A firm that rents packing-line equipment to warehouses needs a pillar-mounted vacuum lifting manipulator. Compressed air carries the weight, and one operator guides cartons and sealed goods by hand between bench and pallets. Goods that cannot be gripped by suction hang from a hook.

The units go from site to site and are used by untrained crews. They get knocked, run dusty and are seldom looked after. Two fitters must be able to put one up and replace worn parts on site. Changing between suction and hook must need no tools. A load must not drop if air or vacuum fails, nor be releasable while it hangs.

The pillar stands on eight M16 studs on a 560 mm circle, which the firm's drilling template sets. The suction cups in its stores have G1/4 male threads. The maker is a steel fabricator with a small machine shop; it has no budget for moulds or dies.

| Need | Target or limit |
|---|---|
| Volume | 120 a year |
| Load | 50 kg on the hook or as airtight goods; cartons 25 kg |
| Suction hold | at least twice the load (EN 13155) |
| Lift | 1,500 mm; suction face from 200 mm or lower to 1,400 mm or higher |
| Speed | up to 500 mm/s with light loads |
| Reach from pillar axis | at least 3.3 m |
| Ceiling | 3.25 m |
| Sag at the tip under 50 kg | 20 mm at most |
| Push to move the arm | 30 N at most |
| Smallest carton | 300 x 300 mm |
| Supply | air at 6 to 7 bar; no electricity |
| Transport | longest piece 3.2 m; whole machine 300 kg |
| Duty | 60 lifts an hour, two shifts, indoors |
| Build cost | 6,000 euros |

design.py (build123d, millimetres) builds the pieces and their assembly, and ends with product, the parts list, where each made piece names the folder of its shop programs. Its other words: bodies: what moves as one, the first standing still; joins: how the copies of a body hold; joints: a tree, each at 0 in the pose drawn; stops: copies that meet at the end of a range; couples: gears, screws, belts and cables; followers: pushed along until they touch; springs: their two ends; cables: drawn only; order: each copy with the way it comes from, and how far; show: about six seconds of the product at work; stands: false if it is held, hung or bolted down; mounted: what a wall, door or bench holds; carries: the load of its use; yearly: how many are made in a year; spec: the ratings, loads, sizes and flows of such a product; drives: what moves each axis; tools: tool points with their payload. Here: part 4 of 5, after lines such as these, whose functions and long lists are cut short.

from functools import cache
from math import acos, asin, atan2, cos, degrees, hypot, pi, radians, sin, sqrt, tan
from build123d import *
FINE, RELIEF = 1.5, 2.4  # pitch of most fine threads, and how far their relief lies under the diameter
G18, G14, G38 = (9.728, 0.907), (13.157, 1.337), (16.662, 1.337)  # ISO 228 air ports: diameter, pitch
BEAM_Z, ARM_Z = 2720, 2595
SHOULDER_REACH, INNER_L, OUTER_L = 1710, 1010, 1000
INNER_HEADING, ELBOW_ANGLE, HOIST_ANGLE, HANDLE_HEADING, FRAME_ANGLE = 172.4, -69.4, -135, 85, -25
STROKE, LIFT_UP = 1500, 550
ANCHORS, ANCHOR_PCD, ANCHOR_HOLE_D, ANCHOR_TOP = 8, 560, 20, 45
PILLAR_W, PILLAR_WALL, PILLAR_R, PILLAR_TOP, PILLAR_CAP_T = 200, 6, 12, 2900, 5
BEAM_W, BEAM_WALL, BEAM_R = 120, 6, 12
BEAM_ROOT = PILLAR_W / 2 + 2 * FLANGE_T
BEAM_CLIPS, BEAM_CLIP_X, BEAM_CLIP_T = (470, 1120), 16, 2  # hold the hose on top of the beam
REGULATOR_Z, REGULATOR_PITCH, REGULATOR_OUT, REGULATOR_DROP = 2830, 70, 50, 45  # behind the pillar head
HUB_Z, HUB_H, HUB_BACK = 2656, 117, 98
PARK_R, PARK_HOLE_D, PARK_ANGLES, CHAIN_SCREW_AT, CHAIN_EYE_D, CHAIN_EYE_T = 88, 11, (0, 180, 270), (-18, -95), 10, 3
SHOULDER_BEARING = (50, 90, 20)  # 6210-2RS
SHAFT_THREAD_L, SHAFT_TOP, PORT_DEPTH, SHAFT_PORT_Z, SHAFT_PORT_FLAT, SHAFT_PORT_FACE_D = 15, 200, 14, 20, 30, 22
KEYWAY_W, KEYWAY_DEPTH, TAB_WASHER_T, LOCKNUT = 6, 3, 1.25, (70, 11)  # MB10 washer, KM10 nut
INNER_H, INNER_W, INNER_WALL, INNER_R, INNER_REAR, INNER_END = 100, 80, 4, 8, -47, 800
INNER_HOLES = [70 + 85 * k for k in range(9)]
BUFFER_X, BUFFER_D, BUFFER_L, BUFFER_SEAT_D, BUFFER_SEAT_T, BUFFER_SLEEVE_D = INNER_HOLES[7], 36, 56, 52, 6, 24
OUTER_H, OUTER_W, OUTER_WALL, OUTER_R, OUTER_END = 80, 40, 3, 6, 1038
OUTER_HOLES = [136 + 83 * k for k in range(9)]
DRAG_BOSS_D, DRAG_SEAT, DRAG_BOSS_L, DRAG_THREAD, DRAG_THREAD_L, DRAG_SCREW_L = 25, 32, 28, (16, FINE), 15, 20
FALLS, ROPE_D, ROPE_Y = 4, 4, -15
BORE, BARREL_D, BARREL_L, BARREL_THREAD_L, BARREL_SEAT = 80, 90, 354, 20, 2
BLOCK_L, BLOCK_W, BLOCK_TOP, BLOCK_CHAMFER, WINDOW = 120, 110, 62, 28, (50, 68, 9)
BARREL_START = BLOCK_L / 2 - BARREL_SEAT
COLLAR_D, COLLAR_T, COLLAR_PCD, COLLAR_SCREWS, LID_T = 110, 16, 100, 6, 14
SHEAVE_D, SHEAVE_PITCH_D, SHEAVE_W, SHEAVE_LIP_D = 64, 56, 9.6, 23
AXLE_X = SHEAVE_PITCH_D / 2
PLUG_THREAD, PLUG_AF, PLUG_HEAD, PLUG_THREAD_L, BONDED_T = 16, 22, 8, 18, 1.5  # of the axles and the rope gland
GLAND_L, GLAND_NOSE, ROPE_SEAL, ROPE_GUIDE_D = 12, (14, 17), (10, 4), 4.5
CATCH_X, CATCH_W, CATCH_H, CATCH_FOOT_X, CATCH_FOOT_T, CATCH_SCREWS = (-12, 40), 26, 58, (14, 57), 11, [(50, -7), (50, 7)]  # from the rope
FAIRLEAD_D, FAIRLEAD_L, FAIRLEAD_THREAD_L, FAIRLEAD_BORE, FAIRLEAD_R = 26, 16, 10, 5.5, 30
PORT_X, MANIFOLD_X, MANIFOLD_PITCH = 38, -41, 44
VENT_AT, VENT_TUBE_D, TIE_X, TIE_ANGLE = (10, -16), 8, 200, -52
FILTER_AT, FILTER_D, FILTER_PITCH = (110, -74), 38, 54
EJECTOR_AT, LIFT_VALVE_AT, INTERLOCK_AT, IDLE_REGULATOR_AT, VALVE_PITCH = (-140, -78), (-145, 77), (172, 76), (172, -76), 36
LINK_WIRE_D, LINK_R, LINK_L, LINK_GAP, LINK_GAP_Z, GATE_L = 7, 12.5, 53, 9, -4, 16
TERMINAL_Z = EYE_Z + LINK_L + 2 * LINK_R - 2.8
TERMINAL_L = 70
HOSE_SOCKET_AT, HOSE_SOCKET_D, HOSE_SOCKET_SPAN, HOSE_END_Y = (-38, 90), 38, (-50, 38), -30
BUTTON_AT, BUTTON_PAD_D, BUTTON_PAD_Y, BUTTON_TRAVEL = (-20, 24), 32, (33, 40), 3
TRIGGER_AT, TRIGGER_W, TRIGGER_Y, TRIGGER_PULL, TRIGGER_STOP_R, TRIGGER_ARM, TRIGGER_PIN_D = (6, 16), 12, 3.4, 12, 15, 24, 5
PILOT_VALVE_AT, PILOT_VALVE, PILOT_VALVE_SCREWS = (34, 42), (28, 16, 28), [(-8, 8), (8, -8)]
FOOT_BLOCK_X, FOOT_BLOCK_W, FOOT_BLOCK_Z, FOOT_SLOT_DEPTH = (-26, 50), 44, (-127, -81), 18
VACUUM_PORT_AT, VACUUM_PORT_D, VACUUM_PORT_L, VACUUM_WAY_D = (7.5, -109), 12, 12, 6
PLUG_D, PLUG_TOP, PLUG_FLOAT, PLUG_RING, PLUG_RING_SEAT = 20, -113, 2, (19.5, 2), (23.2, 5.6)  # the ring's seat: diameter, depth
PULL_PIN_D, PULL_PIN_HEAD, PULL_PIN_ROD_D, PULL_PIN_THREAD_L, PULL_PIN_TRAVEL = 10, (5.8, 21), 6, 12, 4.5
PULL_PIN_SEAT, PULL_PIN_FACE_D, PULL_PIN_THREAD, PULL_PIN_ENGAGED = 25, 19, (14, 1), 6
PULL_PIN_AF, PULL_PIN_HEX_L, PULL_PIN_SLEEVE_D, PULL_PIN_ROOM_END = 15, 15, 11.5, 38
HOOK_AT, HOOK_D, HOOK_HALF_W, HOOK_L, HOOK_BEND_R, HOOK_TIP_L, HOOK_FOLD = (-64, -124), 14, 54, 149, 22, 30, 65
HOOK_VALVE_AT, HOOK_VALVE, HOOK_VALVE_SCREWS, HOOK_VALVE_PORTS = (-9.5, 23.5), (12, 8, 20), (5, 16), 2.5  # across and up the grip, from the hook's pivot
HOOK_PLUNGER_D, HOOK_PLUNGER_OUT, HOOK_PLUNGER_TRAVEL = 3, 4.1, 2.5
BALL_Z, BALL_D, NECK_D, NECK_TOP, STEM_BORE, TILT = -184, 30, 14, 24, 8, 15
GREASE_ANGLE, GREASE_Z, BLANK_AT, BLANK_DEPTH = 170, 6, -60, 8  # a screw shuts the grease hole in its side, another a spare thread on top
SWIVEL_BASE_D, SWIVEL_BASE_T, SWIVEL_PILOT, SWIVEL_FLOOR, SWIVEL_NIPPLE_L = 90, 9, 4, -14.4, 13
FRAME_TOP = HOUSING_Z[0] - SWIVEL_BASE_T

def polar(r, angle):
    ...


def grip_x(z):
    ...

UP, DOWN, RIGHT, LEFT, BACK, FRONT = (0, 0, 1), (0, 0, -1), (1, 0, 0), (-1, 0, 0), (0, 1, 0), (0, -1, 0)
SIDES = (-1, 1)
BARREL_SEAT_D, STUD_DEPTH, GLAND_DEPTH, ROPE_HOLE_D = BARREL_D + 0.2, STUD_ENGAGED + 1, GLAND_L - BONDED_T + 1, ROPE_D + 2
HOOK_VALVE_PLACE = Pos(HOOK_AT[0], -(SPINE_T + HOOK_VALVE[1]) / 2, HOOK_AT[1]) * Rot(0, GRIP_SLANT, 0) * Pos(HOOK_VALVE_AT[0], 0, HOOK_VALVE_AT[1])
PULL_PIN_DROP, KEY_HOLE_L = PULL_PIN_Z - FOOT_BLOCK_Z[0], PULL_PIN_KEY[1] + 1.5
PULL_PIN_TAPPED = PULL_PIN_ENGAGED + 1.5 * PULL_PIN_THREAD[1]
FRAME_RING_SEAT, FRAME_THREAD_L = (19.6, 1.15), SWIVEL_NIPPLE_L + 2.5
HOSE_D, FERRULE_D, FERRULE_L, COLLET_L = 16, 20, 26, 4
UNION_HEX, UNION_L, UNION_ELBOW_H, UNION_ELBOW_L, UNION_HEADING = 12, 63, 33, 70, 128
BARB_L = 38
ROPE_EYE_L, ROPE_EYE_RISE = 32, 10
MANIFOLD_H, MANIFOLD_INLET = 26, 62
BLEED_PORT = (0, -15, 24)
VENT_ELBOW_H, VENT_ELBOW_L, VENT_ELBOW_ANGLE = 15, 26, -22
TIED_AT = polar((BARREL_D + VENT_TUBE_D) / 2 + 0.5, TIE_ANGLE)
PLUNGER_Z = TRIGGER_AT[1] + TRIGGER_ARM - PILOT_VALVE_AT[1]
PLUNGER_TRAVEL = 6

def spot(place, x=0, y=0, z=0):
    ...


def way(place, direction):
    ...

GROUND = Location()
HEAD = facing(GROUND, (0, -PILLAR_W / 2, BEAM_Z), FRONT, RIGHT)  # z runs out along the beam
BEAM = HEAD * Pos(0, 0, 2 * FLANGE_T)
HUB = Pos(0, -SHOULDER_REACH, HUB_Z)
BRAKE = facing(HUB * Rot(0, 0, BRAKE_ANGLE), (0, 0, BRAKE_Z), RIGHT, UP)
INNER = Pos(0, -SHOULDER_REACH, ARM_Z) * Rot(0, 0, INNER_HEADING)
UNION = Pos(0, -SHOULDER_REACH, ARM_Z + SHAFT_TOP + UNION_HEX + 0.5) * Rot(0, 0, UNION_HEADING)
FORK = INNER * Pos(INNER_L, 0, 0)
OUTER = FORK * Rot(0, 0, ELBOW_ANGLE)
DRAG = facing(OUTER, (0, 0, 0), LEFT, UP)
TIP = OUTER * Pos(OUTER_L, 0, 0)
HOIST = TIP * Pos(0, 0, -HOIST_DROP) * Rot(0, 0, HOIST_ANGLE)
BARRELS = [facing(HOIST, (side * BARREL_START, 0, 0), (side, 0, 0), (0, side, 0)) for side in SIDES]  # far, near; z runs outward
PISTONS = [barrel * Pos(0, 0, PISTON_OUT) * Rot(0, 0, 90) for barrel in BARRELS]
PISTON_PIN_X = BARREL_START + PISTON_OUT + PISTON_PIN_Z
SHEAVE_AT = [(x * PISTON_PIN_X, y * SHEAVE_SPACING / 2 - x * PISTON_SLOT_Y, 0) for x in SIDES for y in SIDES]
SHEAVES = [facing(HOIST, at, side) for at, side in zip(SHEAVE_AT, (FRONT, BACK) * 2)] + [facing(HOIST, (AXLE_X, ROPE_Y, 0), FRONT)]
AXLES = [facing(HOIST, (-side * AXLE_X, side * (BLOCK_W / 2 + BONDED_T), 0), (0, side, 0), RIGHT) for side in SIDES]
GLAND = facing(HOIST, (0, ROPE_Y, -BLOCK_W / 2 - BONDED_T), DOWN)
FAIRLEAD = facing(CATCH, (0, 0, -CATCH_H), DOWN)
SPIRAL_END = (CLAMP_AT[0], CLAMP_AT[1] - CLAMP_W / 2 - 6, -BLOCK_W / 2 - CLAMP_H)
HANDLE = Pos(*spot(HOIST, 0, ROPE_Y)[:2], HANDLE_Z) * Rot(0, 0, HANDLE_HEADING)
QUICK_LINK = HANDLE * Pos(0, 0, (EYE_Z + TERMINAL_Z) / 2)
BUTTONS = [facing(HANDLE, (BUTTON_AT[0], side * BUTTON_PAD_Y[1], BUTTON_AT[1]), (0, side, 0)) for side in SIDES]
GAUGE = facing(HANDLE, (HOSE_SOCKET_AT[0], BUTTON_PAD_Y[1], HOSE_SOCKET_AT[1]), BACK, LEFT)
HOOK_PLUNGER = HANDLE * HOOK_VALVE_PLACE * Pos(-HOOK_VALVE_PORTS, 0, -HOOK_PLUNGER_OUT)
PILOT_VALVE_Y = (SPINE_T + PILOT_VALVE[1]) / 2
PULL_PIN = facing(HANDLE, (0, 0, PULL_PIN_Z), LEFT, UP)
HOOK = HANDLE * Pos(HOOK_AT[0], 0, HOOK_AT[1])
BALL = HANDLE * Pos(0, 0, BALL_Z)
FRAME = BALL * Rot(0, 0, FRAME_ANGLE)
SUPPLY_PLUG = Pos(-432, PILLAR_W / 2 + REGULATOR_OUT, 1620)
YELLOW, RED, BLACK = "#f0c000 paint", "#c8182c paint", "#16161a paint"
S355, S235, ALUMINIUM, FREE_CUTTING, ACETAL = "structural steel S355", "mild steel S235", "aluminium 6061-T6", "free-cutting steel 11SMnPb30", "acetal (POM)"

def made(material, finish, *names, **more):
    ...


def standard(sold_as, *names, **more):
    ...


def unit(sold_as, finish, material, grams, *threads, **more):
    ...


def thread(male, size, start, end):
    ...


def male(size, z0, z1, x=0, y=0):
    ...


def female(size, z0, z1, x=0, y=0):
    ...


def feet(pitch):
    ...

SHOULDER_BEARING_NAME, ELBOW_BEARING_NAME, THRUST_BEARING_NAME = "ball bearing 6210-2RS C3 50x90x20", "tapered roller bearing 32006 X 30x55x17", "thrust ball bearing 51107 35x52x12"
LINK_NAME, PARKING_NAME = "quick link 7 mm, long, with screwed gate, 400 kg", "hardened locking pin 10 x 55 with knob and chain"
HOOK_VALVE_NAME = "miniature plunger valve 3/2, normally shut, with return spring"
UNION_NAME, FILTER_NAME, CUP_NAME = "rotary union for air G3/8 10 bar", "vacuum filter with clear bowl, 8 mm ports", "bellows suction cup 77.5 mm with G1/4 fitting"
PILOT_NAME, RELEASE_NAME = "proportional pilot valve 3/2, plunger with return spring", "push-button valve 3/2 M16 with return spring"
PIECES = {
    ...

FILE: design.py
    **made(ACETAL, "#141414 plastic", "Rope fairlead", threads=[male((PLUG_THREAD, FINE), 0, -FAIRLEAD_THREAD_L)]),
    **made(ACETAL, "white plastic", "Brake pad", "Drag pad", "Sheave"),
    **made("rubber NBR", "black rubber", "Cushion"),
    **made(ALUMINIUM, "aluminium", "Hub cap", "Piston", "Foot block", "Swivel housing"),
    **made(ALUMINIUM, "aluminium", "Coupling socket", threads=[thread(False, PULL_PIN_THREAD, (-PULL_PIN_SEAT, 0, PULL_PIN_DROP), (PULL_PIN_TAPPED - PULL_PIN_SEAT, 0, PULL_PIN_DROP))]),
    **made(ALUMINIUM, "aluminium", "Swivel base", threads=[male((PLUG_THREAD, FINE), FRAME_TOP, FRAME_TOP - SWIVEL_NIPPLE_L)]),
    **made(ALUMINIUM, "#b4b6b8 paint", "Barrel", threads=[male((BARREL_D, FINE), 0, BARREL_THREAD_L), male((BARREL_D, FINE), BARREL_L, BARREL_L - BARREL_THREAD_L)]),
    **made(ALUMINIUM, BLACK, "Barrel collar", "Lid collar", threads=[female((BARREL_D, FINE), 0, COLLAR_T)]),
    **made(ALUMINIUM, BLACK, "Barrel lid"),
    **made(ALUMINIUM, BLACK, "Centre block", threads=[female(16, BLOCK_TOP, BLOCK_TOP - STUD_DEPTH), female((PLUG_THREAD, FINE), -BLOCK_W / 2, GLAND_L - BLOCK_W / 2, 0, ROPE_Y),
                                                      *[thread(False, (PLUG_THREAD, FINE), (-side * AXLE_X, side * BLOCK_W / 2, 0), (-side * AXLE_X, side * WINDOW[0] / 2, 0)) for side in SIDES]]),
    **made("aluminium 5052-H32", "aluminium", "Hood", "Near floor", "Far floor"),
    **made(S355, BLACK, "Spine"),
    **made("PA12", "#141416 plastic", "Right shell", "Left shell"),
    **made("PA12", "#2c2626 plastic", "Trigger", "Up trigger"),
    **made(S355, RED, "Hook", "Hook arm"),
    **made(S235, RED, "Cross bar", "Frame bar", "Frame cap", "Cup boss"),
    **made(S235, RED, "Frame boss", threads=[female((PLUG_THREAD, FINE), 0, -FRAME_THREAD_L)]),

    "Anchor": unit("resin anchor stud M16", "zinc steel", "steel", 70, male(16, ANCHOR_TOP, 0), hosted=True),
    **standard("ISO7089 M16", "Anchor washer", "Flange washer", "Elbow washer"), **standard("ISO4032 M16", "Anchor nut", "Flange nut"), **standard("ISO4017 M16x55", "Flange bolt"),
    **standard("ISO7089 M12", "Hub washer"), **standard("ISO4017 M12x45", "Hub bolt"), **standard("ISO4032 M12", "Hub nut"), **standard("ISO4017 M12x20", "Jack screw"), **standard("ISO4035 M12", "Jack nut"),
    **standard("ISO4762 M6x12", "Regulator screw"), **standard("ISO4762 M5x12", "Cap screw", "Floor screw"), **standard("ISO4762 M4x12", "Chain screw", finish="zinc steel"),
    **standard("ISO4026 M8x35", "Brake screw", finish="zinc steel"), **standard("ISO4032 M8", "Brake nut"), **standard("ISO7380 M5x8", "Clip screw"),
    **standard("ROD M8x110", "Buffer screw"), **standard("ISO7040 M16", "Elbow nut"), **standard("ISO4035 M16", "Stud nut"), **standard("ISO4035 M16x1.5", "Panel nut", "Drag nut"),
    **standard("ISO4017 M8x60", "Tip bolt"), **standard("ISO4017 M8x35", "Hanger bolt"), **standard("ISO7040 M8", "Hanger nut"),
    **standard("ISO4762 M4x25", "Collar screw"), **standard("ISO7380 M4x25", "Lid screw"), **standard("ISO4762 M5x25", "Vent screw"), **standard("ISO4762 M4x35", "Manifold screw"),
    **standard("ISO7380 M4x8", "Hood screw", "Valve screw"), **standard("CLINCH M4", "Clinch nut"), **standard("ISO4762 M5x55", "Clamp screw", "Socket screw"),
    **standard("ISO4762 M5x20", "Catch screw"), **standard("ISO2338 10x70", "Piston pin"), **standard("ISO2338 6x40", "Keeper pin"),
    **standard("BEARING 6000", "Sheave outer ring", "Sheave inner ring"), **standard("DIN6799 8", "Axle clip"),
    **standard("INSERT M3x6", "Shell insert"), **standard("ISO4762 M3x40", "Head screw"), **standard("ISO4762 M3x20", "Grip screw"), **standard("ISO4762 M5x40", "Foot screw"),
    **standard("ISO2338 5x40", "Trigger pin"), **standard("ISO2338 5x28", "Trigger stop"), **standard("ISO4762 M3x45", "Pilot valve screw"), **standard("ISO10511 M3", "Pilot valve nut"),
    **standard("ISO2338 8x14", "Hook stop"), **standard("ISO7380 M6x12", "Hook screw"), **standard("ISO7380 M3x12", "Hook valve screw"), **standard("ISO2338 3x24", "Pull pin key"),
    **standard("ISO4762 M4x14", "Swivel screw"), **standard("ISO4026 M4x5", "Grease screw"), **standard("ISO4762 M4x6", "Blanking screw"),
    **standard("ORING 83x1.5", "Barrel ring"), **standard("ORING 19.5x2", "Plug ring"), **standard("ORING 29x1.5", "Ball ring"), **standard("ORING 35x1.5", "Seat ring"), **standard("ORING 16.5x1.5", "Frame ring"),

    "Regulator": unit("filter-regulator G3/8 with automatic drain, gauge and backflow venting, 0.5 to 10 bar", "#3a3d42 paint", "aluminium", 750),
    "Supply plug": unit("air coupling plug DN 7.2 with lockable, venting slide valve and hose tail", "brass", "brass", 130),
    "Beam clip": unit("saddle clip for a 16 mm hose", "zinc steel", "steel", 12),
    "Brake spring": unit("stack of 12 disc springs DIN 2093 A20, 20 x 10.2 x 1.1", "blackened steel", "spring steel", 24),
    "Drag spring": unit("stack of 14 disc springs DIN 2093 A14, 14 x 7.2 x 0.8", "blackened steel", "spring steel", 10),
    "Drag screw": unit("set screw DIN 913 M16 x 1.5 x 20", "zinc steel", "steel", 25, male(DRAG_THREAD, 0, -DRAG_SCREW_L)),
    "Shoulder outer ring": unit(SHOULDER_BEARING_NAME, "steel", "steel", 310), "Shoulder inner ring": unit(SHOULDER_BEARING_NAME, "steel", "steel", 150),
    "Elbow outer ring": unit(ELBOW_BEARING_NAME, "steel", "steel", 55), "Elbow inner ring": unit(ELBOW_BEARING_NAME, "steel", "steel", 115),
    "Elbow shim": unit("shim ring DIN 988 20 x 28 x 0.5", "steel", "steel", 1.2),
    "Thrust shaft washer": unit(THRUST_BEARING_NAME, "steel", "steel", 40), "Thrust housing washer": unit(THRUST_BEARING_NAME, "steel", "steel", 40),
    "Locknut": unit("bearing locknut KM10 M50x1.5", "steel", "steel", 140, female((SHOULDER_BEARING[0], FINE), 0, LOCKNUT[1])),
    "Tab washer": unit("tab washer MB10", "steel", "steel", 16),
    "Parking pin": unit(PARKING_NAME, "stainless steel", "steel", 45), "Parking knob": unit(PARKING_NAME, "#141414 plastic", "PA6", 15),
    "Chain eye": unit("chain end eye for an M4 screw", "stainless steel", "steel", 2),
    "Union rotor": unit(UNION_NAME, "brass", "brass", 70, male(G38, 0, -11)), "Union body": unit(UNION_NAME, "brass", "brass", 130, female(G38, UNION_L, UNION_L - 13)),
    "Union elbow": unit("elbow G3/8 with hose tail and clamp", "chrome", "brass", 110, male(G38, 0, -11)),
    "Hose barb": unit("hose tail G1/4 with clamp", "steel", "brass", 55, male(G14, 0, -10)),
    "Buffer": unit("rubber buffer 36 x 56, M8", "black rubber", "rubber", 85, female(8, 0, 12)),
    "Piston seal": unit("pneumatic piston seal, U-cup 80 x 68 x 7", "#2a62b8 plastic", "rubber NBR", 9),
    "Guide band": unit("PTFE guide tape 9.7 x 2.5", "#5a4632 plastic", "PTFE", 13),
    "Hook washer": unit("large washer 6.4 x 25 x 2", "zinc steel", "steel", 7),
    "Hook wave washer": unit("wave spring washer 15 x 25 of 0.5 strip, 1.6 high when free", "blackened steel", "spring steel", 1),
    "Shim": unit("support washer DIN 988 10 x 14 x 2", "steel", "steel", 1),
    "Rope eye": unit("swaged eye for 3 mm wire rope, with a sleeve that seals the end of the coat", "stainless steel", "stainless steel", 25),
    "Rope terminal": unit("screwed swageless eye for 3 mm wire rope, with rubber sleeve", "blackened steel", "steel", 45),
    "Rope seal": unit("rod seal 4 x 10 x 4", "#2a62b8 plastic", "rubber NBR", 1),
    "Rope catch": unit("centrifugal rope catch for 4 mm coated rope, trips at 1 m/s inward, holds 2 kN", "#16161a paint", "aluminium", 240, female((PLUG_THREAD, FINE), -CATCH_H, FAIRLEAD_THREAD_L + 3 - CATCH_H)),
    "Bonded seal": unit("bonded seal washer 16.7 x 24 x 1.5", "zinc steel", "steel", 3),
    "Quick link": unit(LINK_NAME, "stainless steel", "stainless steel", 55), "Link gate": unit(LINK_NAME, "stainless steel", "stainless steel", 11),
    "Cable tie": unit("cable tie 370 x 4.8", "#141414 plastic", "PA6", 2, flexible=True),
    "Vent elbow": unit("push-in elbow G1/8 for 8 mm tube", "chrome", "brass", 25, male(G18, 0, -7)),
    "Vent filter": unit("breather filter with 2.2 mm outflow throttle and two 8 mm push-in ports", "aluminium", "aluminium", 45),
    "Manifold": unit("air manifold with hose tail and three push-in ports", "aluminium", "aluminium", 150),
    "Check valve": unit("pilot-operated check valve G1/4 with two throttled tappings", "chrome", "brass", 85, male(G14, 0, -10)),
    "Lift valve": unit("air-piloted proportional valve 3/3, 2.2 mm ways, 160 l/min, with silencer", "#2b2e33 paint", "aluminium", 330, *feet(VALVE_PITCH)),
    "Interlock valve": unit("vacuum-piloted selector valve 3/2, 600 l/min, set to -0.65 bar", "#2b2e33 paint", "aluminium", 170, *feet(VALVE_PITCH)),
    "Hook selector": unit("air-piloted selector valve 3/2 with spring return, 600 l/min", "#2b2e33 paint", "aluminium", 150, *feet(VALVE_PITCH), thread(False, 5, BLEED_PORT, (BLEED_PORT[0], BLEED_PORT[1] + 7, BLEED_PORT[2]))),
    "Set-down valve": unit("pressure-piloted valve 3/2, open under 0.5 bar", "#2b2e33 paint", "aluminium", 55, *feet(VALVE_PITCH)),
    "Shuttle valve": unit("shuttle valve with 6 mm push-in ports", "aluminium", "aluminium", 50, *feet(VALVE_PITCH)),
    "Load regulator": unit("relieving miniature regulator with two outlets, locked at 5.0 bar", "#3a3d42 paint", "aluminium", 130, *feet(VALVE_PITCH)),
    "Idle regulator": unit("relieving miniature regulator with through supply, set to 0.6 bar", "#3a3d42 paint", "aluminium", 130, *feet(VALVE_PITCH)),
    "Bleed throttle": unit("needle throttle with non-return valve, M5 to 4 mm push-in", "chrome", "brass", 12, male(5, 0, -5)),
    "Ejector": unit("multi-stage vacuum ejector with air saving (on at -0.7 bar, off at -0.8 bar), check valve, blow-off and silencer, 1.7 to 7 bar", "#3c8a5a plastic", "PA6", 240, *feet(VALVE_PITCH)),
    "Filter head": unit(FILTER_NAME, "#c8643c plastic", "PA6", 70, *feet(FILTER_PITCH)), "Filter bowl": unit(FILTER_NAME, "clear", "PC", 12),
    "Filter neck": unit(FILTER_NAME, "#23458c plastic", "PA6", 14), "Filter elbow": unit(FILTER_NAME, "chrome", "brass", 70),
    "Grommet": unit("rubber grommet for a 20 mm hole", "black rubber", "rubber", 2),
    "Hose clamp": unit("hose clamp DIN 3015, 30 mm", "#141414 plastic", "PP", 18),
    "Spiral hose": unit("spiral hose, 30 mm sleeve with one 8 mm vacuum tube and five 4 mm pilot tubes", "black rubber", "TPU", 750),
    "Pilot valve": unit(PILOT_NAME, "#2b2e33 paint", "aluminium", 32), "Valve plunger": unit(PILOT_NAME, "stainless steel", "stainless steel", 2),
    "Release valve": unit(RELEASE_NAME, "#141414 plastic", "aluminium", 18, male((16, FINE), 0, -18)), "Release button": unit(RELEASE_NAME, "#e02850 plastic", "PA6", 6),
    "Hook valve": unit(HOOK_VALVE_NAME, "#2b2e33 paint", "aluminium", 6), "Hook plunger": unit(HOOK_VALVE_NAME, "stainless steel", "stainless steel", 0.4),
    "Vacuum gauge": unit("panel vacuum gauge 26 mm, 0 to -1 bar, M16, with two 8 mm push-in ports in line", "#141414 plastic", "PA6", 20, male((16, FINE), 0, -18)),
    "Vacuum cartridge": unit("barbed press-in cartridge for 8 mm tube, 12 mm bore", "brass", "brass", 5),
    "Pull knob": unit("aluminium knob 36 x 28, M6", "aluminium", "aluminium", 65, female(PULL_PIN_ROD_D, 0, PULL_PIN_THREAD_L + 2)),
    "Cup fitting": unit(CUP_NAME, "steel", "aluminium", 18, male(G14, 0, 8)), "Cup plate": unit(CUP_NAME, "#e8b820 plastic", "PA6", 30), "Cup": unit(CUP_NAME, "black rubber", "rubber NBR", 32),
}


def copies(name, *numbers):
    """copies("Cup", 4) is Cup-1 to Cup-4; copies("Cup", 3, 4) is Cup-3 and Cup-4."""
    first, last = (1, *numbers)[-2:]
    return [f"{name}-{k}" for k in range(first, last + 1)]


def one(*names):
    return [f"{name}-1" for name in names]


def piston_parts(k):
    return [f"Piston-{k}", f"Piston seal-{k}", f"Piston pin-{k}", *copies("Keeper pin", 2 * k - 1, 2 * k), *copies("Guide band", 2 * k - 1, 2 * k), *copies("Shim", 3 * k - 2, 3 * k), *copies("Sheave inner ring", 2 * k - 1, 2 * k)]


BODIES = {
    "pillar": one("Base plate"),
    "inner link": [*one("Inner link", "Shoulder shaft", "Link end cap", "Link bulkhead", "Fork web", "Shoulder spacer", "Tab washer", "Locknut", "Union rotor", "Hose barb", "Buffer screw", "Elbow pin", "Elbow washer", "Elbow nut", "Elbow spacer"),
                   *copies("Fork plate", 2), *copies("Shoulder inner ring", 2), *copies("Buffer seat", 2), *copies("Buffer", 2), *copies("Elbow bush", 2), *copies("Elbow shim", 2), *copies("Elbow inner ring", 2)],
    "outer link": [*one("Outer link", "Elbow hub", "Drag boss", "Drag pad", "Drag disc", "Drag spring", "Drag screw", "Drag nut", "Tip cover", "Tip cap", "Tip block", "Hanger spacer", "Tip bolt", "Hanger bolt", "Hoist stud"),
                   *copies("Elbow outer ring", 2), *copies("Hanger plate", 2), *copies("Hanger nut", 2),
                   *one("Centre block", "Stud nut", "Vent filter", "Vent screw", "Rope eye", "Rope gland", "Rope seal", "Rope catch", "Rope fairlead", "Near floor", "Far floor", "Hood", "Manifold", "Check valve", "Lift valve", "Interlock valve",
                        "Hook selector", "Idle regulator", "Load regulator", "Shuttle valve", "Set-down valve", "Bleed throttle", "Ejector", "Filter head", "Filter bowl", "Filter neck", "Filter elbow", "Grommet", "Spiral hose"), "Sheave inner ring-5",
                   *copies("Barrel", 2), *copies("Barrel collar", 2), *copies("Lid collar", 2), *copies("Cable tie", 2), *copies("Barrel lid", 2), *copies("Barrel ring", 2), *copies("Collar screw", 12), *copies("Lid screw", 12), *copies("Cushion", 4),
                   *copies("Vent elbow", 2), *copies("Axle", 2), *copies("Axle clip", 2), *copies("Bonded seal", 3), *copies("Floor screw", 4), *copies("Clinch nut", 4), *copies("Hood screw", 4),
                   *copies("Manifold screw", 2), *copies("Catch screw", 2), *copies("Valve screw", 18), *copies("Hose clamp", 2), *copies("Clamp screw", 2)],
    "far piston": piston_parts(1), "near piston": piston_parts(2),
    **{f"sheave {k}": [f"Sheave-{k}", f"Sheave outer ring-{k}"] for k in range(1, 6)},
    "handle": [*one("Rope terminal", "Quick link", "Link gate", "Spine", "Right shell", "Left shell", "Grip screw", "Trigger pin", "Trigger stop", "Foot block", "Vacuum cartridge", "Coupling socket", "Hook valve"),
               *one("Pull pin body", "Pull pin spring", "Pull pin key", "Plug ring", "Vacuum gauge"), *copies("Hook valve screw", 2),
               *copies("Shell insert", 4), *copies("Head screw", 3), *copies("Pilot valve", 2), *copies("Pilot valve screw", 2), *copies("Pilot valve nut", 2), *copies("Release valve", 2),
               *copies("Panel nut", 3), *copies("Foot screw", 2), *copies("Socket screw", 2)],
    "down trigger": ["Trigger-1"], "up trigger": ["Up trigger-1"], "down plunger": ["Valve plunger-1"], "up plunger": ["Valve plunger-2"],
    "right button": ["Release button-1"], "left button": ["Release button-2"], "pull pin": one("Pull pin", "Pull knob"), "hook plunger": ["Hook plunger-1"],
    "hook": one("Hook", "Hook arm", "Hook stop", "Hook wave washer", "Hook washer", "Hook screw"),
    "stem": one("Ball stem", "Plug cap"),
    "seat": one("Ball seat", "Ball ring", "Seat ring", "Thrust shaft washer"),
    "cup frame": [*one("Thrust housing washer", "Swivel housing", "Grease screw", "Blanking screw", "Swivel base", "Frame ring", "Cross bar", "Frame boss"), *copies("Swivel screw", 4), *copies("Frame bar", 2), *copies("Frame cap", 4),
                  *copies("Cup boss", 4), *copies("Cup fitting", 4), *copies("Cup plate", 4), *copies("Cup", 4)],
}


def joined(how, others, *pieces):
    return [[other, piece, how] for other in others for piece in pieces]

# All welds are MAG, but for the cup frame and the hook, which are TIG welded.
JOINS = [
    *joined("weld", copies("Base gusset", 4), "Base plate-1", "Pillar-1"), *joined("weld", ["Base plate-1", "Pillar cap-1", "Flange-1"], "Pillar-1"),
    *joined("weld", copies("Beam gusset", 4), "Flange-2", "Beam-1"), *joined("weld", ["Flange-2", "Beam end plate-1"], "Beam-1"),
    *joined("weld", one("Lower disc", "Upper disc"), "Hub drum-1", "Hub plate-1"), *joined("weld", copies("Hub web", 2), "Lower disc-1", "Hub plate-1"), ["Brake boss-1", "Hub drum-1", "weld"],
    *joined("weld", [*one("Shoulder shaft", "Link end cap", "Link bulkhead"), *copies("Fork plate", 2)], "Inner link-1"), *joined("weld", copies("Fork plate", 2), "Link bulkhead-1", "Fork web-1"),
    *joined("weld", one("Elbow hub", "Tip cover", "Tip cap", "Tip block"), "Outer link-1"), ["Drag boss-1", "Elbow hub-1", "weld"],
    *joined("weld", [*copies("Frame bar", 2), "Frame boss-1"], "Cross bar-1"), ["Hook arm-1", "Hook-1", "weld"],
    *[[f"{name}-{k}", f"Frame bar-{2 if k < 3 else 1}", "weld"] for name in ("Frame cap", "Cup boss") for k in range(1, 5)],
    *joined("press", copies("Shoulder outer ring", 2), "Hub drum-1"), *joined("press", copies("Elbow outer ring", 2), "Elbow hub-1"),
    *[[f"Elbow inner ring-{k}", f"Elbow bush-{k}", "press"] for k in (1, 2)], *[[f"Piston pin-{k}", f"Piston-{k}", "press"] for k in (1, 2)],
    *[[f"Keeper pin-{k}", f"Piston-{(k + 1) // 2}", "press"] for k in range(1, 5)], *[[f"Sheave outer ring-{k}", f"Sheave-{k}", "press"] for k in range(1, 6)],
    *joined("glue", ["Cushion-1", "Cushion-3"], "Centre block-1"), ["Cushion-2", "Barrel lid-1", "glue"], ["Cushion-4", "Barrel lid-2", "glue"], ["Rope seal-1", "Rope gland-1", "press"],
    *joined("press", copies("Clinch nut", 2), "Near floor-1"), *joined("press", copies("Clinch nut", 3, 4), "Far floor-1"), *joined("clamp", copies("Hose clamp", 2), "Spiral hose-1"),
    *[[f"Cable tie-{k}", f"Barrel-{k}", "tie"] for k in (1, 2)],
    ["Parking pin-1", "Upper disc-1", "rests"], *joined("linked", one("Rope terminal", "Spine"), "Quick link-1"),
    *joined("press", copies("Shell insert", 4), "Left shell-1"), *joined("press", one("Trigger pin", "Trigger stop"), "Spine-1"), ["Vacuum cartridge-1", "Foot block-1", "press"], ["Hook stop-1", "Hook arm-1", "press"],
    ["Pull pin key-1", "Coupling socket-1", "press"], ["Plug cap-1", "Ball stem-1", "glue"], ["Thrust shaft washer-1", "Ball seat-1", "press"],
]


def fold_angle(x, y):
    """How far the elbow folds from straight until the outer link's side meets the point x, y of the inner link."""
    return 180 - degrees(atan2(y, INNER_L - x) + asin(OUTER_W / 2 / hypot(INNER_L - x, y)))


ELBOW_FOLD = fold_angle(BUFFER_X + BUFFER_D / 2 - 2, INNER_W / 2 + BUFFER_SEAT_T + BUFFER_L)
ELBOW_RANGE = [round(side * ELBOW_FOLD - ELBOW_ANGLE, 1) for side in SIDES]
LIFT_RANGE = [-LIFT_UP, STROKE - LIFT_UP]
PISTON_RANGE = [end / (2 * FALLS) for end in LIFT_RANGE]
ROPE_EXIT = FAIRLEAD * Pos(0, 0, FAIRLEAD_L)
TOOL_OFF = {"pull pin": PULL_PIN_TRAVEL, "coupling": 250}


def joint(name, kind, on, moves, place, axis=UP, **more):
    return {"name": name, "type": kind, "on": on, "moves": moves, "at": spot(place), "axis": way(place, axis), **more}


JOINTS = [
    joint("shoulder", "hinge", "pillar", "inner link", HUB * Pos(0, 0, HUB_H / 2), after={"elbow": -60}, holds_by=["Brake pad-1", "Shoulder spacer-1"]),  # endless; the arm is folded to pass the pillar
    joint("elbow", "hinge", "inner link", "outer link", FORK, range=ELBOW_RANGE, holds_by=["Drag pad-1", "Elbow spacer-1"]),
    joint("lift", "cord", "outer link", "handle", ROPE_EXIT, range=LIFT_RANGE),
    *[joint(name, "slide", "outer link", name, place, DOWN, range=PISTON_RANGE) for name, place in zip(("far piston", "near piston"), PISTONS)],
    *[joint(f"sheave {k + 1}", "hinge", on, f"sheave {k + 1}", Pos(spot(SHEAVES[k])), way(HOIST, FRONT)) for k, on in enumerate(("far piston", "far piston", "near piston", "near piston", "outer link"))],
    *[joint(f"{name} trigger", "hinge", "handle", f"{name} trigger", HANDLE * Pos(TRIGGER_AT[0], side * PILOT_VALVE_Y, TRIGGER_AT[1]), BACK, range=[0, TRIGGER_PULL], holds_by="hand") for name, side in zip(("down", "up"), SIDES)],
    *[joint(f"{name} plunger", "slide", "handle", f"{name} plunger", HANDLE * Pos(PILOT_VALVE_AT[0], side * PILOT_VALVE_Y, PILOT_VALVE_AT[1] + PLUNGER_Z), RIGHT, range=[0, PLUNGER_TRAVEL]) for name, side in zip(("down", "up"), SIDES)],
    *[joint(f"{name} button", "slide", "handle", f"{name} button", place, DOWN, range=[0, BUTTON_TRAVEL]) for name, place in zip(("right", "left"), BUTTONS)],
    joint("pull pin", "slide", "handle", "pull pin", PULL_PIN, range=[0, PULL_PIN_TRAVEL], after={"coupling": -PLUG_FLOAT}),  # the frame is lifted first
    joint("hook plunger", "slide", "handle", "hook plunger", HOOK_PLUNGER, range=[0, HOOK_PLUNGER_TRAVEL]),
    joint("coupling", "slide", "handle", "stem", BALL, DOWN, range=[-PLUG_FLOAT, TOOL_OFF["coupling"]], after={"pull pin": PULL_PIN_TRAVEL}, comes_out=True, holds_by=["Pull pin-1", "Ball stem-1"]),
    joint("hook", "hinge", "handle", "hook", HOOK, BACK, range=[0, HOOK_FOLD], after=TOOL_OFF, holds_by=["Hook wave washer-1", "Spine-1"]),
    joint("ball", "ball", "stem", "seat", BALL, range=[-TILT, TILT]),
    joint("swivel", "hinge", "seat", "cup frame", BALL),
]


def tube(body, place, d, *corners):
    """The points of a tube that runs straight between corners, and round them at a little over three diameters."""
    corners, r = [Vector(*corner) for corner in corners], 3.15 * d
    legs = [(b - a).normalized() for a, b in zip(corners, corners[1:])]
    points = [(corners[0], legs[0])]
    for corner, before, after in zip(corners[1:], legs, legs[1:]):
        half = acos(before.dot(after)) / 2
        points += [(corner - before * r * tan(half), before), (corner + (after - before).normalized() * r * (1 / cos(half) - 1), (before + after).normalized()), (corner + after * r * tan(half), after)]
    points.append((corners[-1], legs[-1]))
    return [[body, spot(place, *at), way(place, tuple(heading))] for at, heading in points]


def through(body, place, *points):
    """The points of a free hose: each (x, y, z), heading from its neighbours, or (x, y, z, heading)."""
    at = [Vector(*point[:3]) for point in points]
    legs = [(b - a).normalized() for a, b in zip(at, at[1:])]
    headings = [Vector(point[3]) if len(point) > 3 else sum(legs[max(k - 1, 0):k + 1], Vector()) for k, point in enumerate(points)]
    return [[body, spot(place, *p), way(place, tuple(heading.normalized()))] for p, heading in zip(at, headings)]


def round_sheave(body, number):
    """Half a turn: in at the top and out at the bottom of the far piston's sheave, the other way round on the near one."""
    (x, y, _), r = SHEAVE_AT[number - 1], SHEAVE_PITCH_D / 2
    side = x / PISTON_PIN_X
    return through(body, HOIST, *[(x + side * r * sin(a), y, -side * r * cos(a), (side * cos(a), 0, side * sin(a))) for a in map(radians, range(0, 181, 45))])


def cable(d, finish, *stretches):
    return {"d": d, "finish": finish, "through": [point for stretch in stretches for point in stretch]}


def in_box(d, finish, *corners):
    return cable(d, finish, tube("outer link", HOIST, d, *corners))


def in_grip(z, forward, y=-7):
    return grip_x(z) + forward, y, z


def hook_port(side, out=0):
    return spot(HOOK_VALVE_PLACE, side * HOOK_VALVE_PORTS, 0, HOOK_VALVE[2] + COLLET_L + out)


def in_handle(d, finish, *corners):
    return cable(d, finish, tube("handle", HANDLE, d, *corners))


PALE, LILAC, BLUE_TUBE, RED_TUBE, GREEN_TUBE, BLACK_TUBE = "#ddd5c4 plastic", "#b9a9c4 plastic", "#2a62b8 plastic", "#a81c30 plastic", "#3c8a5a plastic", "#181818 plastic"
PORT_Y, PORT_Z, LID_X = PILLAR_W / 2 + REGULATOR_OUT, REGULATOR_Z - REGULATOR_DROP, BARREL_START + BARREL_L - BARREL_SEAT + LID_T + VENT_ELBOW_H
ON_BEAM = BEAM_Z + BEAM_W / 2 + HOSE_D / 2 + 0.5
TIED_Z = -92  # the hose is tied under the elbow's nut, on the axis
EYE_WAY = (-cos(radians(ROPE_EYE_RISE)), 0, sin(radians(ROPE_EYE_RISE)))

# There are no electrics. The one supply is air at 6 to 7 bar, about 300 l/min:
#   plug with lockable slide valve (the stop, which vents all that follows) -> regulator -> rotary union -> hollow shaft -> hose through both links -> manifold
#   manifold -> load regulator -> interlock valve -> hook selector -> lift valve -> pilot-operated check valve (the brake) -> cylinder
#     without vacuum the interlock passes only the idle regulator's 0.6 bar, which lifts the empty tool and less than 3 kg more
#     with -0.65 bar at the cups it passes the load regulator's 5.0 bar, which lifts the tool and the rated 50 kg; the ejector keeps the vacuum deeper than that
#     the hook folds down only with the cup frame off; it then presses the hook valve, and the selector passes the load regulator's 5.0 bar, past the interlock
#     the lift valve's ways and the vent filter's throttle hold a load to about 500 mm/s; if it tears off, the rope catch grips at 1 m/s, and lets go when the hoist is lowered
#   cups -> frame -> ball stem -> vacuum gauge -> spiral -> vacuum filter -> ejector; no valve lies between the cups and the interlock's tapping on the filter
#   manifold or cylinder -> shuttle valve -> ejector: the cylinder is the reserve. If the supply fails, its air keeps the vacuum up as the load sinks, but not with cartons under 20 kg: they need a reserve tank, which is still to come
#   cylinder -> bleed throttle -> selector's outlet: shut by the pressure there, it lets a load sink at 100 mm/s if vacuum or supply fails
#   manifold -> pilot supply -> spiral -> up valve -> down valve -> release buttons -> hook valve
#   up trigger -> lift valve; down trigger -> lift valve and check valve; hook valve -> hook selector
#   both buttons in series -> set-down valve -> ejector's blow-off: it passes only under 0.5 bar in the cylinder, when the rope carries the tool and at most 2 or 3 kg, or the pistons rest on their stops; the valve in the coupling that must block release there is still to come
# The rope is 3 mm 7 x 19 steel, coated to 4, and breaks at 5.8 kN; both eyes grip the bare steel. The first hose is tied along the shop's own air pipe, which is left out
CABLES = [
    cable(14, PALE, through("pillar", GROUND, (*spot(SUPPLY_PLUG, 0, 0, -FERRULE_L), UP), (-432, PORT_Y, 2400), (-420, PORT_Y, 2570), (-392, PORT_Y, 2690), (-355, PORT_Y, 2765), (-290, PORT_Y, 2792), (-70, PORT_Y, PORT_Z, RIGHT))),
    cable(HOSE_D, PALE, through("pillar", GROUND, (70, PORT_Y, PORT_Z, RIGHT), (175, 105, 2785), (250, 20, 2790), (286, -84, 2800), (272, -160, 2810), (220, -228, 2810), (140, -313, 2802), (46, -410, ON_BEAM + 2),
                                *[(0, -BEAM_ROOT - z, ON_BEAM, FRONT) for z in BEAM_CLIPS], (-60, -1450, 2845), (-80, -1570, 2895),
                                (*spot(UNION, UNION_ELBOW_L, 0, UNION_L + UNION_ELBOW_H), way(UNION, LEFT)))),
    cable(HOSE_D, LILAC,
          through("inner link", INNER, (-SHAFT_PORT_FLAT - BARB_L, 0, SHAFT_PORT_Z, LEFT), (-104, -12, 10), (-126, -44, -12), (-114, -92, -34), (-57, -130, -42), (19, -135, -25), (95, -99, -4),
                  (INNER_HOLES[1], -38, 0, (1, 1.3, 0)), (230, 8, -6), (330, 12, -4), (420, 8, -4), (INNER_HOLES[5], -38, 0, (1, -1.1, -0.2)), (560, -66, -26), (645, -45, -57), (760, -27, -69), (874, -14, -78), (INNER_L - 50, 0, -89), (INNER_L, 0, TIED_Z, RIGHT)),
          through("outer link", OUTER, (59, 44, -94), (143, 58, -103), (206, 18, -101), (234, -30, -70), (268, -42, -22), (OUTER_HOLES[2] + 4, -18, 2, (1, 1.1, 0.2)), (375, 5, -8), (550, 0, -20, RIGHT), (725, 5, -8),
                  (OUTER_HOLES[8], -18, 0, (1, -1, 0)), (861, -42, -20), (950, -34, -25), (1000, -48, -2), (1045, -25, 38), (1064, 20, 42), (1066, 57, 11), (1052, 59, -59)),
          through("outer link", HOIST, (MANIFOLD_X, 0, BLOCK_TOP + MANIFOLD_INLET, DOWN))),
    cable(ROPE_D, "steel", through("outer link", HOIST, (-AXLE_X + ROPE_EYE_L * EYE_WAY[0], -ROPE_Y, ROPE_EYE_L * EYE_WAY[2], EYE_WAY)),
          round_sheave("far piston", 2), round_sheave("near piston", 4), round_sheave("far piston", 1), round_sheave("near piston", 3),
          through("outer link", HOIST, *[(AXLE_X * (1 - sin(a)), ROPE_Y, AXLE_X * cos(a), (-cos(a), 0, -sin(a))) for a in map(radians, (0, 45, 90))]),
          [["outer link", spot(ROPE_EXIT), DOWN]], through("handle", HANDLE, (0, 0, TERMINAL_Z + TERMINAL_L, DOWN))),
    cable(1.5, "steel", through("pillar", HUB, (CHAIN_SCREW_AT[0], CHAIN_SCREW_AT[1] - CHAIN_EYE_D / 2, HUB_H + CHAIN_EYE_T / 2, FRONT), (-15, -109, HUB_H - 5), (15, -112, HUB_H - 42), (58, -98, HUB_H - 46), (94, -62, HUB_H - 18),
                                (102, -32, HUB_H + 12), (PARK_R + 3, -9, HUB_H + 16, (-0.4, 1, 0)))),
    cable(2, BLACK_TUBE, through("inner link", FORK, (0, -9, -77, DOWN), (0, -9.5, TIED_Z, DOWN), (0, 0, TIED_Z - 9.5, BACK), (0, 9.5, TIED_Z, UP), (0, 9, -77, UP))),  # its tie
    *[cable(VENT_TUBE_D, "#b8a898 plastic", through("outer link", HOIST, (side * LID_X, *polar(VENT_ELBOW_L, VENT_ELBOW_ANGLE), (0, *polar(1, VENT_ELBOW_ANGLE))), (side * (LID_X - 8), 56, -26), (side * (LID_X - 40), 62, -44),
                                          (side * 300, 38, -46), (side * TIE_X, *TIED_AT, (-side, 0, 0)), (side * 110, 54, -38), (VENT_AT[0] + side * 18, BLOCK_W / 2 + 8, VENT_AT[1] - 17, (-side, 0, 0)))) for side in SIDES],
    in_box(8, BLUE_TUBE, (-20, -16, 75), (8, -16, 73), (8, -58, 72)),  # supply to the load regulator
    in_box(8, BLUE_TUBE, (24, -58, 72), (24, -30, 72), (100, -30, 72), (100, 61, 72)),  # load pressure to the selector
    in_box(8, BLUE_TUBE, (41, -85, 72), (145, -85, 72)),  # load pressure to the idle regulator
    in_box(8, BLUE_TUBE, (182, -57, 72), (182, 57, 72)),  # and on to the interlock
    in_box(6, BLUE_TUBE, (182, -57, 54), (182, 57, 54)),  # idle pressure to the interlock
    in_box(8, BLUE_TUBE, (143, 85, 45), (115, 85, 45)),  # interlock to the selector
    in_box(8, BLUE_TUBE, (61, 85, 45), (-101, 85, 45)),  # selector to the lift valve
    in_box(8, BLUE_TUBE, (-101, 85, 75), (PORT_X, 85, 75), (PORT_X, 22, 75)),  # lift valve to the cylinder
    in_box(4, BLACK_TUBE, (PORT_X + 16, 0, 75), (88, 0, 75), (88, 22, 52), (88, 43, 52)),  # cylinder to the bleed throttle
    in_box(6, BLUE_TUBE, (-62, -8, 75), (-90, -8, 75), (-180, -8, 54), (-180, -38, 52)),  # supply to the shuttle valve
    in_box(6, BLACK_TUBE, (PORT_X, -16, 91), (PORT_X, -44, 85), (-62, -44, 84), (-100, -18, 72), (-156, -18, 53), (-156, -38, 52)),  # cylinder to the shuttle valve
    in_box(4, BLACK_TUBE, (-152, -50, 62), (-152, -50, 78), (-126, -50, 78), (-126, -50, 62)),  # and on to the set-down valve
    in_box(6, BLUE_TUBE, (-180, -48, 62), (-180, -48, 96), (-180, -88, 96), (-180, -88, 76)),  # shuttle valve to the ejector
    in_box(8, GREEN_TUBE, (73, -87, 44), (66, -87, 44), (42, -97, 44), (-30, -97, 44), (-75, -85, 44), (-90, -85, 44)),  # filter to the ejector
    in_box(8, GREEN_TUBE, (-37, SPIRAL_END[1], -78), (-37, -62, -80), (-135, -70, -78), (-135, -88, -26), (-20, -90, -36), (10, -74, -47), (35, -74, -47)),  # spiral to the filter
    in_box(4, RED_TUBE, (-23.5, SPIRAL_END[1], -71), (-23.5, -71.5, -71), (-23.5, -71.5, 75), (-34, -48, 75), (-34, -34, 75)),  # pilot supply
    in_box(4, RED_TUBE, (-23.5, SPIRAL_END[1], -78), (-23.5, -76, -78), (-23.5, -76, 92), (-15, -40, 92), (-15, 68, 92), (-70, 68, 80), (-101, 68, 80)),  # up signal
    in_box(4, RED_TUBE, (-23.5, SPIRAL_END[1], -85), (-23.5, -80.5, -85), (-23.5, -80.5, 98), (76, -40, 98), (76, 30, 72), (76, 61, 72)),  # hook signal
    in_box(4, RED_TUBE, (-28.5, SPIRAL_END[1], -75), (-28.5, -73.5, -75), (-28.5, -73.5, 80), (-102, -50, 80), (-102, -50, 62)),  # release signal to the set-down valve
    in_box(4, BLACK_TUBE, (-114, -50, 62), (-114, -50, 92), (-114, -78, 92), (-114, -78, 76)),  # and on to the ejector
    in_box(4, RED_TUBE, (-28.5, SPIRAL_END[1], -81), (-28.5, -78.5, -81), (-28.5, -78.5, 94), (-82, -40, 94), (-82, 25, 88), (-82, 68, 62), (-101, 68, 62)),  # down signal
    in_box(4, BLACK_TUBE, (-101, 68, 38), (0, 68, 38), (16, 64, 91), (PORT_X, 40, 91), (PORT_X, 16, 91)),  # down signal on to the check valve
    in_box(4, BLACK_TUBE, (120, -74, 66), (120, -74, 88), (154, -10, 88), (154, 25, 72), (154, 57, 72)),  # vacuum to the interlock
    in_handle(8, GREEN_TUBE, (-43, HOSE_END_Y, 90), (-40, 14, 90)),  # vacuum to the gauge
    in_handle(8, GREEN_TUBE, (-38, 19, 82), (-32, 7.5, 42), in_grip(10, 5, 7.5), in_grip(-109, 1, 7.5), (FOOT_BLOCK_X[0], *VACUUM_PORT_AT)),  # and on to the coupling
    in_handle(4, BLUE_TUBE, (-30, HOSE_END_Y, 94), (-30, 9, 92), (25, 11, 84), (25, 11, 60)),  # pilot supply
    in_handle(4, BLACK_TUBE, (-35, HOSE_END_Y, 98), (-33, 9, 99), (34, 11, 94), (34, 11, 60)),  # up signal
    in_handle(4, BLUE_TUBE, (43, 11, 60), (43, 11, 75), (25, -11, 75), (25, -11, 60)),  # supply on to the down valve
    in_handle(4, BLACK_TUBE, (-29, HOSE_END_Y, 89), (-29, -11, 89), (34, -11, 88), (34, -11, 60)),  # down signal
    in_handle(4, BLUE_TUBE, (43, -11, 60), (43, -19, 78), (-17, -19, 76), (-17, -19, 32)),  # and on to the right button
    in_handle(4, BLACK_TUBE, (-23, -19, 31.5), (-23, -19, 56), (-23, 19, 56), (-23, 19, 31.5)),  # right button to left button
    in_handle(4, BLACK_TUBE, (-17, 19, 32), (-17, 19, 72), (-32, 5, 83), (-33, HOSE_END_Y, 83)),  # release signal
    in_handle(4, BLUE_TUBE, (-20, -17, 16), (-19, -9.5, 4), in_grip(-18, 6.5), in_grip(-58, 6.5), hook_port(1, 5), hook_port(1)),  # supply on to the hook valve
    in_handle(4, BLACK_TUBE, hook_port(-1), hook_port(-1, 5), in_grip(-57, 1.6), in_grip(-25, 1.6), (-28, -7, 5), (-34, -7, 56), (-39, -7, 81), (-39, HOSE_END_Y, 81)),  # hook signal
]


def put(names, place=None, direction=UP, travel=60, **more):
    names = [names] if isinstance(names, str) else names
    return {"put": names, **({"from": way(place, direction), "travel": travel} if place else {}), **more}


def group(name, *steps):
    return {"group": name, "steps": list(steps)}


def piston_steps(k):
    a, b, place = 2 * k - 1, 2 * k, PISTONS[k - 1]
    stack = group(f"sheave stack {k}", put(f"Shim-{3 * k - 2}"),
                  *[step for n, shim in ((a, 3 * k - 1), (b, 3 * k)) for step in (sheave_steps(n), put(f"@sheave {n}", HOIST, BACK, 15), put(f"Shim-{shim}", HOIST, BACK, 15))])
    return group(f"piston {k}", put(f"Piston-{k}"), stack, put(f"@sheave stack {k}", HOIST, UP, 90), put(f"Piston pin-{k}", HOIST, BACK, 80), put(copies("Keeper pin", a, b), place, BACK, 60),
                 put(f"Piston seal-{k}", place, UP, 30), put(copies("Guide band", a, b), in_place="wound"))


def sheave_steps(n):
    return group(f"sheave {n}", put(f"Sheave-{n}"), put([f"Sheave outer ring-{n}", f"Sheave inner ring-{n}"], SHEAVES[n - 1], DOWN, 15))


def barrel_steps(k):
    place, screws = BARRELS[k - 1], (6 * k - 5, 6 * k)
    return [put(f"Barrel ring-{k}", place, UP, 20), put(f"Cushion-{2 * k - 1}", place, UP, 20), piston_steps(k),
            put(f"Barrel collar-{k}", place, UP, 25), put(copies("Collar screw", *screws), place, UP, 35), put(f"Barrel-{k}", place, UP, 40), put(f"@piston {k}", place, UP, 300),
            group(f"lid {k}", put(f"Barrel lid-{k}"), put(f"Cushion-{2 * k}", place, DOWN, 15), put(f"Vent elbow-{k}", place, UP, 20), put(f"Lid collar-{k}", place, DOWN, 25), put(copies("Lid screw", *screws), place, UP, 35)),
            put(f"@lid {k}", place, UP, 30), put(f"Cable tie-{k}", in_place="tied")]


def shell_steps(k, name, *more):
    return group(name, put(f"{name.capitalize()}-1"), *more, put([f"Release valve-{k}", f"Release button-{k}"], BUTTONS[k - 1], UP, 35), put(f"Panel nut-{k}", BUTTONS[k - 1], DOWN, 40))


def hooked_on(name, end):
    """An eye comes off the quick link round its bow (end: 1 above, -1 below), along the leg and out through the opened gate."""
    bow = end * LINK_L / 2
    return put(name, turn={"at": spot(QUICK_LINK, 0, 0, bow), "axis": way(HANDLE, RIGHT), "angle": 90 * end},
               path=[(0, 0, LINK_GAP_Z - bow), way(HANDLE, (0, -40, 0))], aside={"Link gate-1": (0, 0, -end * 13)})


# Each weldment is coated before anything else goes on it. The rope is reeved straight through the open barrels, with both pistons outside, and is cut to length at its screwed terminal.
# With one lid off, a piston draws right out on the rope's own slack. Rope and tubes have no steps of their own here
ORDER = [
    put("Base plate-1"), put("Pillar-1", GROUND), put(copies("Base gusset", 4), GROUND, UP, 3000), put("Pillar cap-1", GROUND), put("Flange-1", HEAD),
    put(copies("Anchor", 8), GROUND, UP, 170), put(copies("Anchor washer", 8), GROUND), put(copies("Anchor nut", 8), GROUND),
    put("Regulator-1", GROUND, BACK), put(copies("Regulator screw", 2), GROUND, BACK, 20), put("Supply plug-1", GROUND, DOWN),
    group("beam", put("Flange-2"), put("Beam-1", BEAM), put(copies("Beam gusset", 4), BEAM, UP, 1500), put("Beam end plate-1", BEAM)),
    put("@beam", BEAM), put(copies("Beam clip", 2), GROUND), put(copies("Clip screw", 2), GROUND),
    put(copies("Flange washer", 4), BEAM), put(copies("Flange bolt", 4), BEAM, UP, 70), put(copies("Flange washer", 5, 8), BEAM, DOWN), put(copies("Flange nut", 4), BEAM, DOWN),
    group("shoulder",
          group("inner link", put("Inner link-1"), put("Shoulder shaft-1", INNER, UP, 110), put("Link end cap-1", INNER, LEFT), put("Link bulkhead-1", INNER, RIGHT), put("Fork plate-1", INNER, DOWN),
                put("Fork web-1", INNER, RIGHT), put("Fork plate-2", INNER), put("Hose barb-1", INNER, LEFT), put("Buffer seat-1", INNER, FRONT), put("Buffer seat-2", INNER, BACK),
                put("Buffer screw-1", INNER, FRONT, 110), put("Buffer-1", INNER, FRONT), put("Buffer-2", INNER, BACK)),
          put("@inner link"),
          group("hub", put("Hub drum-1"), put("Brake boss-1", BRAKE), put("Lower disc-1", HUB, DOWN), put("Hub plate-1", HUB, BACK), put("Hub web-1", HUB, UP, 120), put("Hub web-2", HUB, UP, 120),
                put("Upper disc-1", HUB), put(one("Shoulder outer ring", "Shoulder inner ring"), HUB, DOWN, 30)),
          put("@hub", HUB, UP, 160), put("Shoulder spacer-1", HUB, UP, 130), put(["Shoulder outer ring-2", "Shoulder inner ring-2"], HUB), put("Tab washer-1", INNER), put("Locknut-1", INNER),
          put("Hub cap-1", HUB), put(copies("Cap screw", 3), HUB),
          *[put(name, BRAKE, UP, 70) for name in (*one("Brake pad", "Brake disc", "Brake spring"), "Brake disc-2", *one("Brake gland", "Brake screw", "Brake nut"))]),
    put("@shoulder", BEAM), put(copies("Hub washer", 4), BEAM, UP, 20), put(copies("Hub bolt", 4), BEAM, UP, 48), put(copies("Jack nut", 2), BEAM, UP, 10), put(copies("Jack screw", 2), BEAM, UP, 25),
    put("Hub shim-1", GROUND, UP, 45), put("Hub shim-2", GROUND, DOWN, 45), put(copies("Hub washer", 5, 8), BEAM, DOWN), put(copies("Hub nut", 4), BEAM, DOWN),
    put(one("Union rotor", "Union body"), HUB), put("Union elbow-1", HUB), put("Chain eye-1", HUB), put("Chain screw-1", HUB), put(one("Parking pin", "Parking knob"), HUB, UP, 70),
    group("outer link", put("Outer link-1"), put("Elbow hub-1", OUTER, LEFT), put("Drag boss-1", DRAG), put("Tip cover-1", OUTER), put("Tip cap-1", OUTER, RIGHT), put("Tip block-1", OUTER, DOWN),
          put(one("Elbow outer ring", "Elbow inner ring"), OUTER, DOWN), put("Elbow bush-1", OUTER, DOWN), put("Elbow spacer-1", OUTER, UP, 70),
          put(["Elbow outer ring-2", "Elbow inner ring-2"], OUTER), put("Elbow bush-2", OUTER), *[put(name, DRAG) for name in one("Drag pad", "Drag disc", "Drag spring", "Drag screw", "Drag nut")]),
    put("@outer link", OUTER, RIGHT, 140), put(copies("Elbow shim", 2), OUTER, RIGHT), put("Elbow pin-1", FORK, UP, 130), put("Elbow washer-1", FORK, DOWN), put("Elbow nut-1", FORK, DOWN),
    put(copies("Hanger plate", 2), TIP, DOWN), put("Hanger spacer-1", TIP, DOWN, 90), put("Tip bolt-1", TIP, FRONT, 70), put("Hanger nut-1", TIP, BACK),
    group("hoist", put("Centre block-1"), sheave_steps(5), put("@sheave 5", HOIST, RIGHT, 80), put("Rope eye-1", HOIST, LEFT, 60),
          *[step for k in (1, 2) for step in (put(f"Bonded seal-{k}", AXLES[k - 1]), put(f"Axle-{k}", AXLES[k - 1]), put(f"Axle clip-{k}", HOIST, LEFT, 110))],
          put("Bonded seal-3", GLAND), group("gland", put("Rope gland-1"), put("Rope seal-1", GLAND, DOWN)), put("@gland", GLAND), *barrel_steps(1), *barrel_steps(2),
          put("Rope catch-1", HOIST, DOWN), put(copies("Catch screw", 2), HOIST, DOWN), put("Rope fairlead-1", FAIRLEAD),
          put("Vent filter-1", HOIST, BACK), put("Vent screw-1", HOIST, BACK), put("Check valve-1", HOIST), put("Manifold-1", HOIST), put(copies("Manifold screw", 2), HOIST),
          group("near floor", put("Near floor-1"), put(copies("Clinch nut", 2), HOIST, BACK, 10), put("Grommet-1", HOIST), put(one("Ejector", "Idle regulator", "Load regulator", "Shuttle valve", "Set-down valve"), HOIST), put("Filter head-1", HOIST),
                *[put(name, HOIST, DOWN) for name in one("Filter bowl", "Filter neck", "Filter elbow")], put(copies("Valve screw", 12), HOIST, DOWN, 12)),
          put("@near floor", HOIST, FRONT), put(copies("Floor screw", 2), HOIST, FRONT, 15),
          group("far floor", put("Far floor-1"), put(copies("Clinch nut", 3, 4), HOIST, FRONT, 10), put(one("Lift valve", "Interlock valve"), HOIST),
                group("selector", put("Hook selector-1"), put("Bleed throttle-1", HOIST, FRONT, 15)), put("@selector", HOIST), put(copies("Valve screw", 13, 18), HOIST, DOWN, 12)),
          put("@far floor", HOIST, BACK), put(copies("Floor screw", 3, 4), HOIST, BACK, 15),
          put("Stud nut-1", HOIST), put("Hoist stud-1", HOIST), put("Hood-1", HOIST, UP, 170), put(copies("Hood screw", 2), HOIST, FRONT), put(copies("Hood screw", 3, 4), HOIST, BACK)),
    put("@hoist", HOIST, DOWN), put("Hanger bolt-1", TIP, FRONT), put("Hanger nut-2", TIP, BACK),
    group("handle", put(one("Quick link", "Link gate")), hooked_on("Rope terminal-1", 1), hooked_on("Spine-1", -1), put(one("Trigger pin", "Trigger stop"), HANDLE, BACK), put("Trigger-1", HANDLE, FRONT), put("Up trigger-1", HANDLE, BACK),
          put(one("Pilot valve", "Valve plunger"), HANDLE, FRONT), put(["Pilot valve-2", "Valve plunger-2"], HANDLE, BACK), put(copies("Pilot valve screw", 2), HANDLE, FRONT), put(copies("Pilot valve nut", 2), HANDLE, BACK),
          put(one("Hook valve", "Hook plunger"), HANDLE, FRONT), put(copies("Hook valve screw", 2), HANDLE, FRONT),
          group("frame", put("Cross bar-1"), put("Frame boss-1", FRAME), put("Frame bar-1", FRAME, RIGHT), put("Frame bar-2", FRAME, LEFT), put(["Frame cap-1", "Frame cap-3"], FRAME, FRONT),
                put(["Frame cap-2", "Frame cap-4"], FRAME, BACK), put(copies("Cup boss", 4), FRAME, DOWN),
                *[put([f"Cup fitting-{k}", f"Cup plate-{k}", f"Cup-{k}"], FRAME, DOWN) for k in range(1, 5)], put("Frame ring-1", FRAME),
                group("swivel", put("Ball seat-1"), put("Ball ring-1", BALL, DOWN), put("Seat ring-1", BALL, DOWN), put("Ball stem-1", BALL, DOWN, 100), put("Plug cap-1", BALL),
                      put(one("Thrust shaft washer", "Thrust housing washer"), BALL, UP, 90), put("Swivel housing-1", BALL, UP, 100), put("Swivel base-1", BALL, DOWN), put(copies("Swivel screw", 4), BALL, DOWN),
                      put("Grease screw-1", FRAME * Rot(0, 0, GREASE_ANGLE), RIGHT, 10), put("Blanking screw-1", BALL, UP, 10)),
                put("@swivel", FRAME)),
          group("socket", put("Coupling socket-1"), put("Pull pin-1", PULL_PIN, UP, 30), put("Pull pin key-1", HANDLE, UP, 30)),
          group("foot", put("Foot block-1"), put("Vacuum cartridge-1", HANDLE, LEFT), put("Plug ring-1", HANDLE, DOWN), put("@socket", HANDLE, DOWN), put(copies("Socket screw", 2), HANDLE),
                put("@frame", BALL, DOWN, 70, aside={"Pull pin-1": way(PULL_PIN, (0, 0, PULL_PIN_TRAVEL))}), *[put(name, PULL_PIN, UP, 100) for name in one("Pull pin spring", "Pull pin body", "Pull knob")]),
          group("hook", put("Hook-1"), put("Hook arm-1", HANDLE, BACK, 20), put("Hook stop-1", HANDLE, BACK, 20)), put("@hook", HANDLE, FRONT, 20),
          *[put(name, HANDLE, BACK, 20) for name in one("Hook wave washer", "Hook washer", "Hook screw")], put("@foot", HANDLE, DOWN), put(copies("Foot screw", 2), HANDLE, FRONT),
          shell_steps(1, "right shell", put("Spiral hose-1", HANDLE, FRONT, 30)), put("@right shell", HANDLE, FRONT, 30),  # the tubes are plugged in now, and slide back into their sleeve as the left shell closes
          shell_steps(2, "left shell", put(copies("Shell insert", 4), HANDLE, FRONT, 15), put("Vacuum gauge-1", GAUGE, UP, 35), put("Panel nut-3", GAUGE, DOWN, 40)), put("@left shell", HANDLE, BACK, 30),
          put([*copies("Head screw", 3), "Grip screw-1"], HANDLE, FRONT)),
    put("Hose clamp-1", HOIST, DOWN), put("@handle", HANDLE, DOWN), put("Hose clamp-2", HOIST, DOWN, 25), put(copies("Clamp screw", 2), HOIST, DOWN),
]

# The rope comes in by four times the sum of the pistons' ways, with 565 N at 5.0 bar against 530 N of load and tool.
REEVING_EFFICIENCY, LIFT_SPEED = 0.9, 500
HOIST_FORCE = 2 * 0.1 * pi * BORE**2 / 4 * REEVING_EFFICIENCY  # N a bar
REEVING = {"lift": 2 * FALLS, "far piston": 1}  # the sheaves are idlers, and run free
TRIGGERS = {"down": "Trigger-1", "up": "Up trigger-1"}

product = {
    "name": "Pillar-mounted vacuum lifting manipulator, 50 kg",
    "yearly": 120,
    "pieces": PIECES,
    "bodies": BODIES,
    "joins": JOINS,
    "joints": JOINTS,
    "stops": [*[{"joint": "elbow", "at": at, "between": ["Outer link-1", buffer]} for at, buffer in zip(ELBOW_RANGE, copies("Buffer", 2))],
              *[{"joint": f"{name} trigger", "at": at, "between": [lever, "Trigger stop-1"]} for name, lever in TRIGGERS.items() for at in (0, TRIGGER_PULL)],
              *[{"joint": "pull pin", "at": at, "between": ["Pull pin-1", "Pull pin key-1"]} for at in (0, PULL_PIN_TRAVEL)], {"joint": "coupling", "at": -PLUG_FLOAT, "between": ["Plug cap-1", "Foot block-1"]},
              *[{"joint": "near piston", "at": at, "between": ["Piston-2", cushion]} for at, cushion in zip(PISTON_RANGE, ("Cushion-4", "Cushion-3"))],
              *[{"joint": "hook", "at": at, "between": ["Hook stop-1", "Spine-1"]} for at in (0, HOOK_FOLD)]],
    "couples": [{"follows": name, "drive": "near piston", "ratio": ratio, "cable": True} for name, ratio in REEVING.items()],
    "followers": [*[{"joint": f"{name} plunger", "between": [plunger, lever], "toward": -1} for (name, lever), plunger in zip(TRIGGERS.items(), copies("Valve plunger", 2))],
                  {"joint": "hook plunger", "between": ["Hook plunger-1", "Hook arm-1"], "toward": -1}],
    "springs": [{"copy": "Spiral hose-1", "from": ["outer link", spot(HOIST, 0, ROPE_Y, SPIRAL_END[2])], "to": ["handle", spot(HANDLE, 0, 0, HOSE_SOCKET_AT[1])]},
                {"copy": "Pull pin spring-1", "from": ["handle", spot(PULL_PIN, 0, 0, PULL_PIN_ROOM_END)], "to": ["pull pin", spot(PULL_PIN, 0, 0, PULL_PIN_HEAD[1])]}],
    "cables": CABLES,
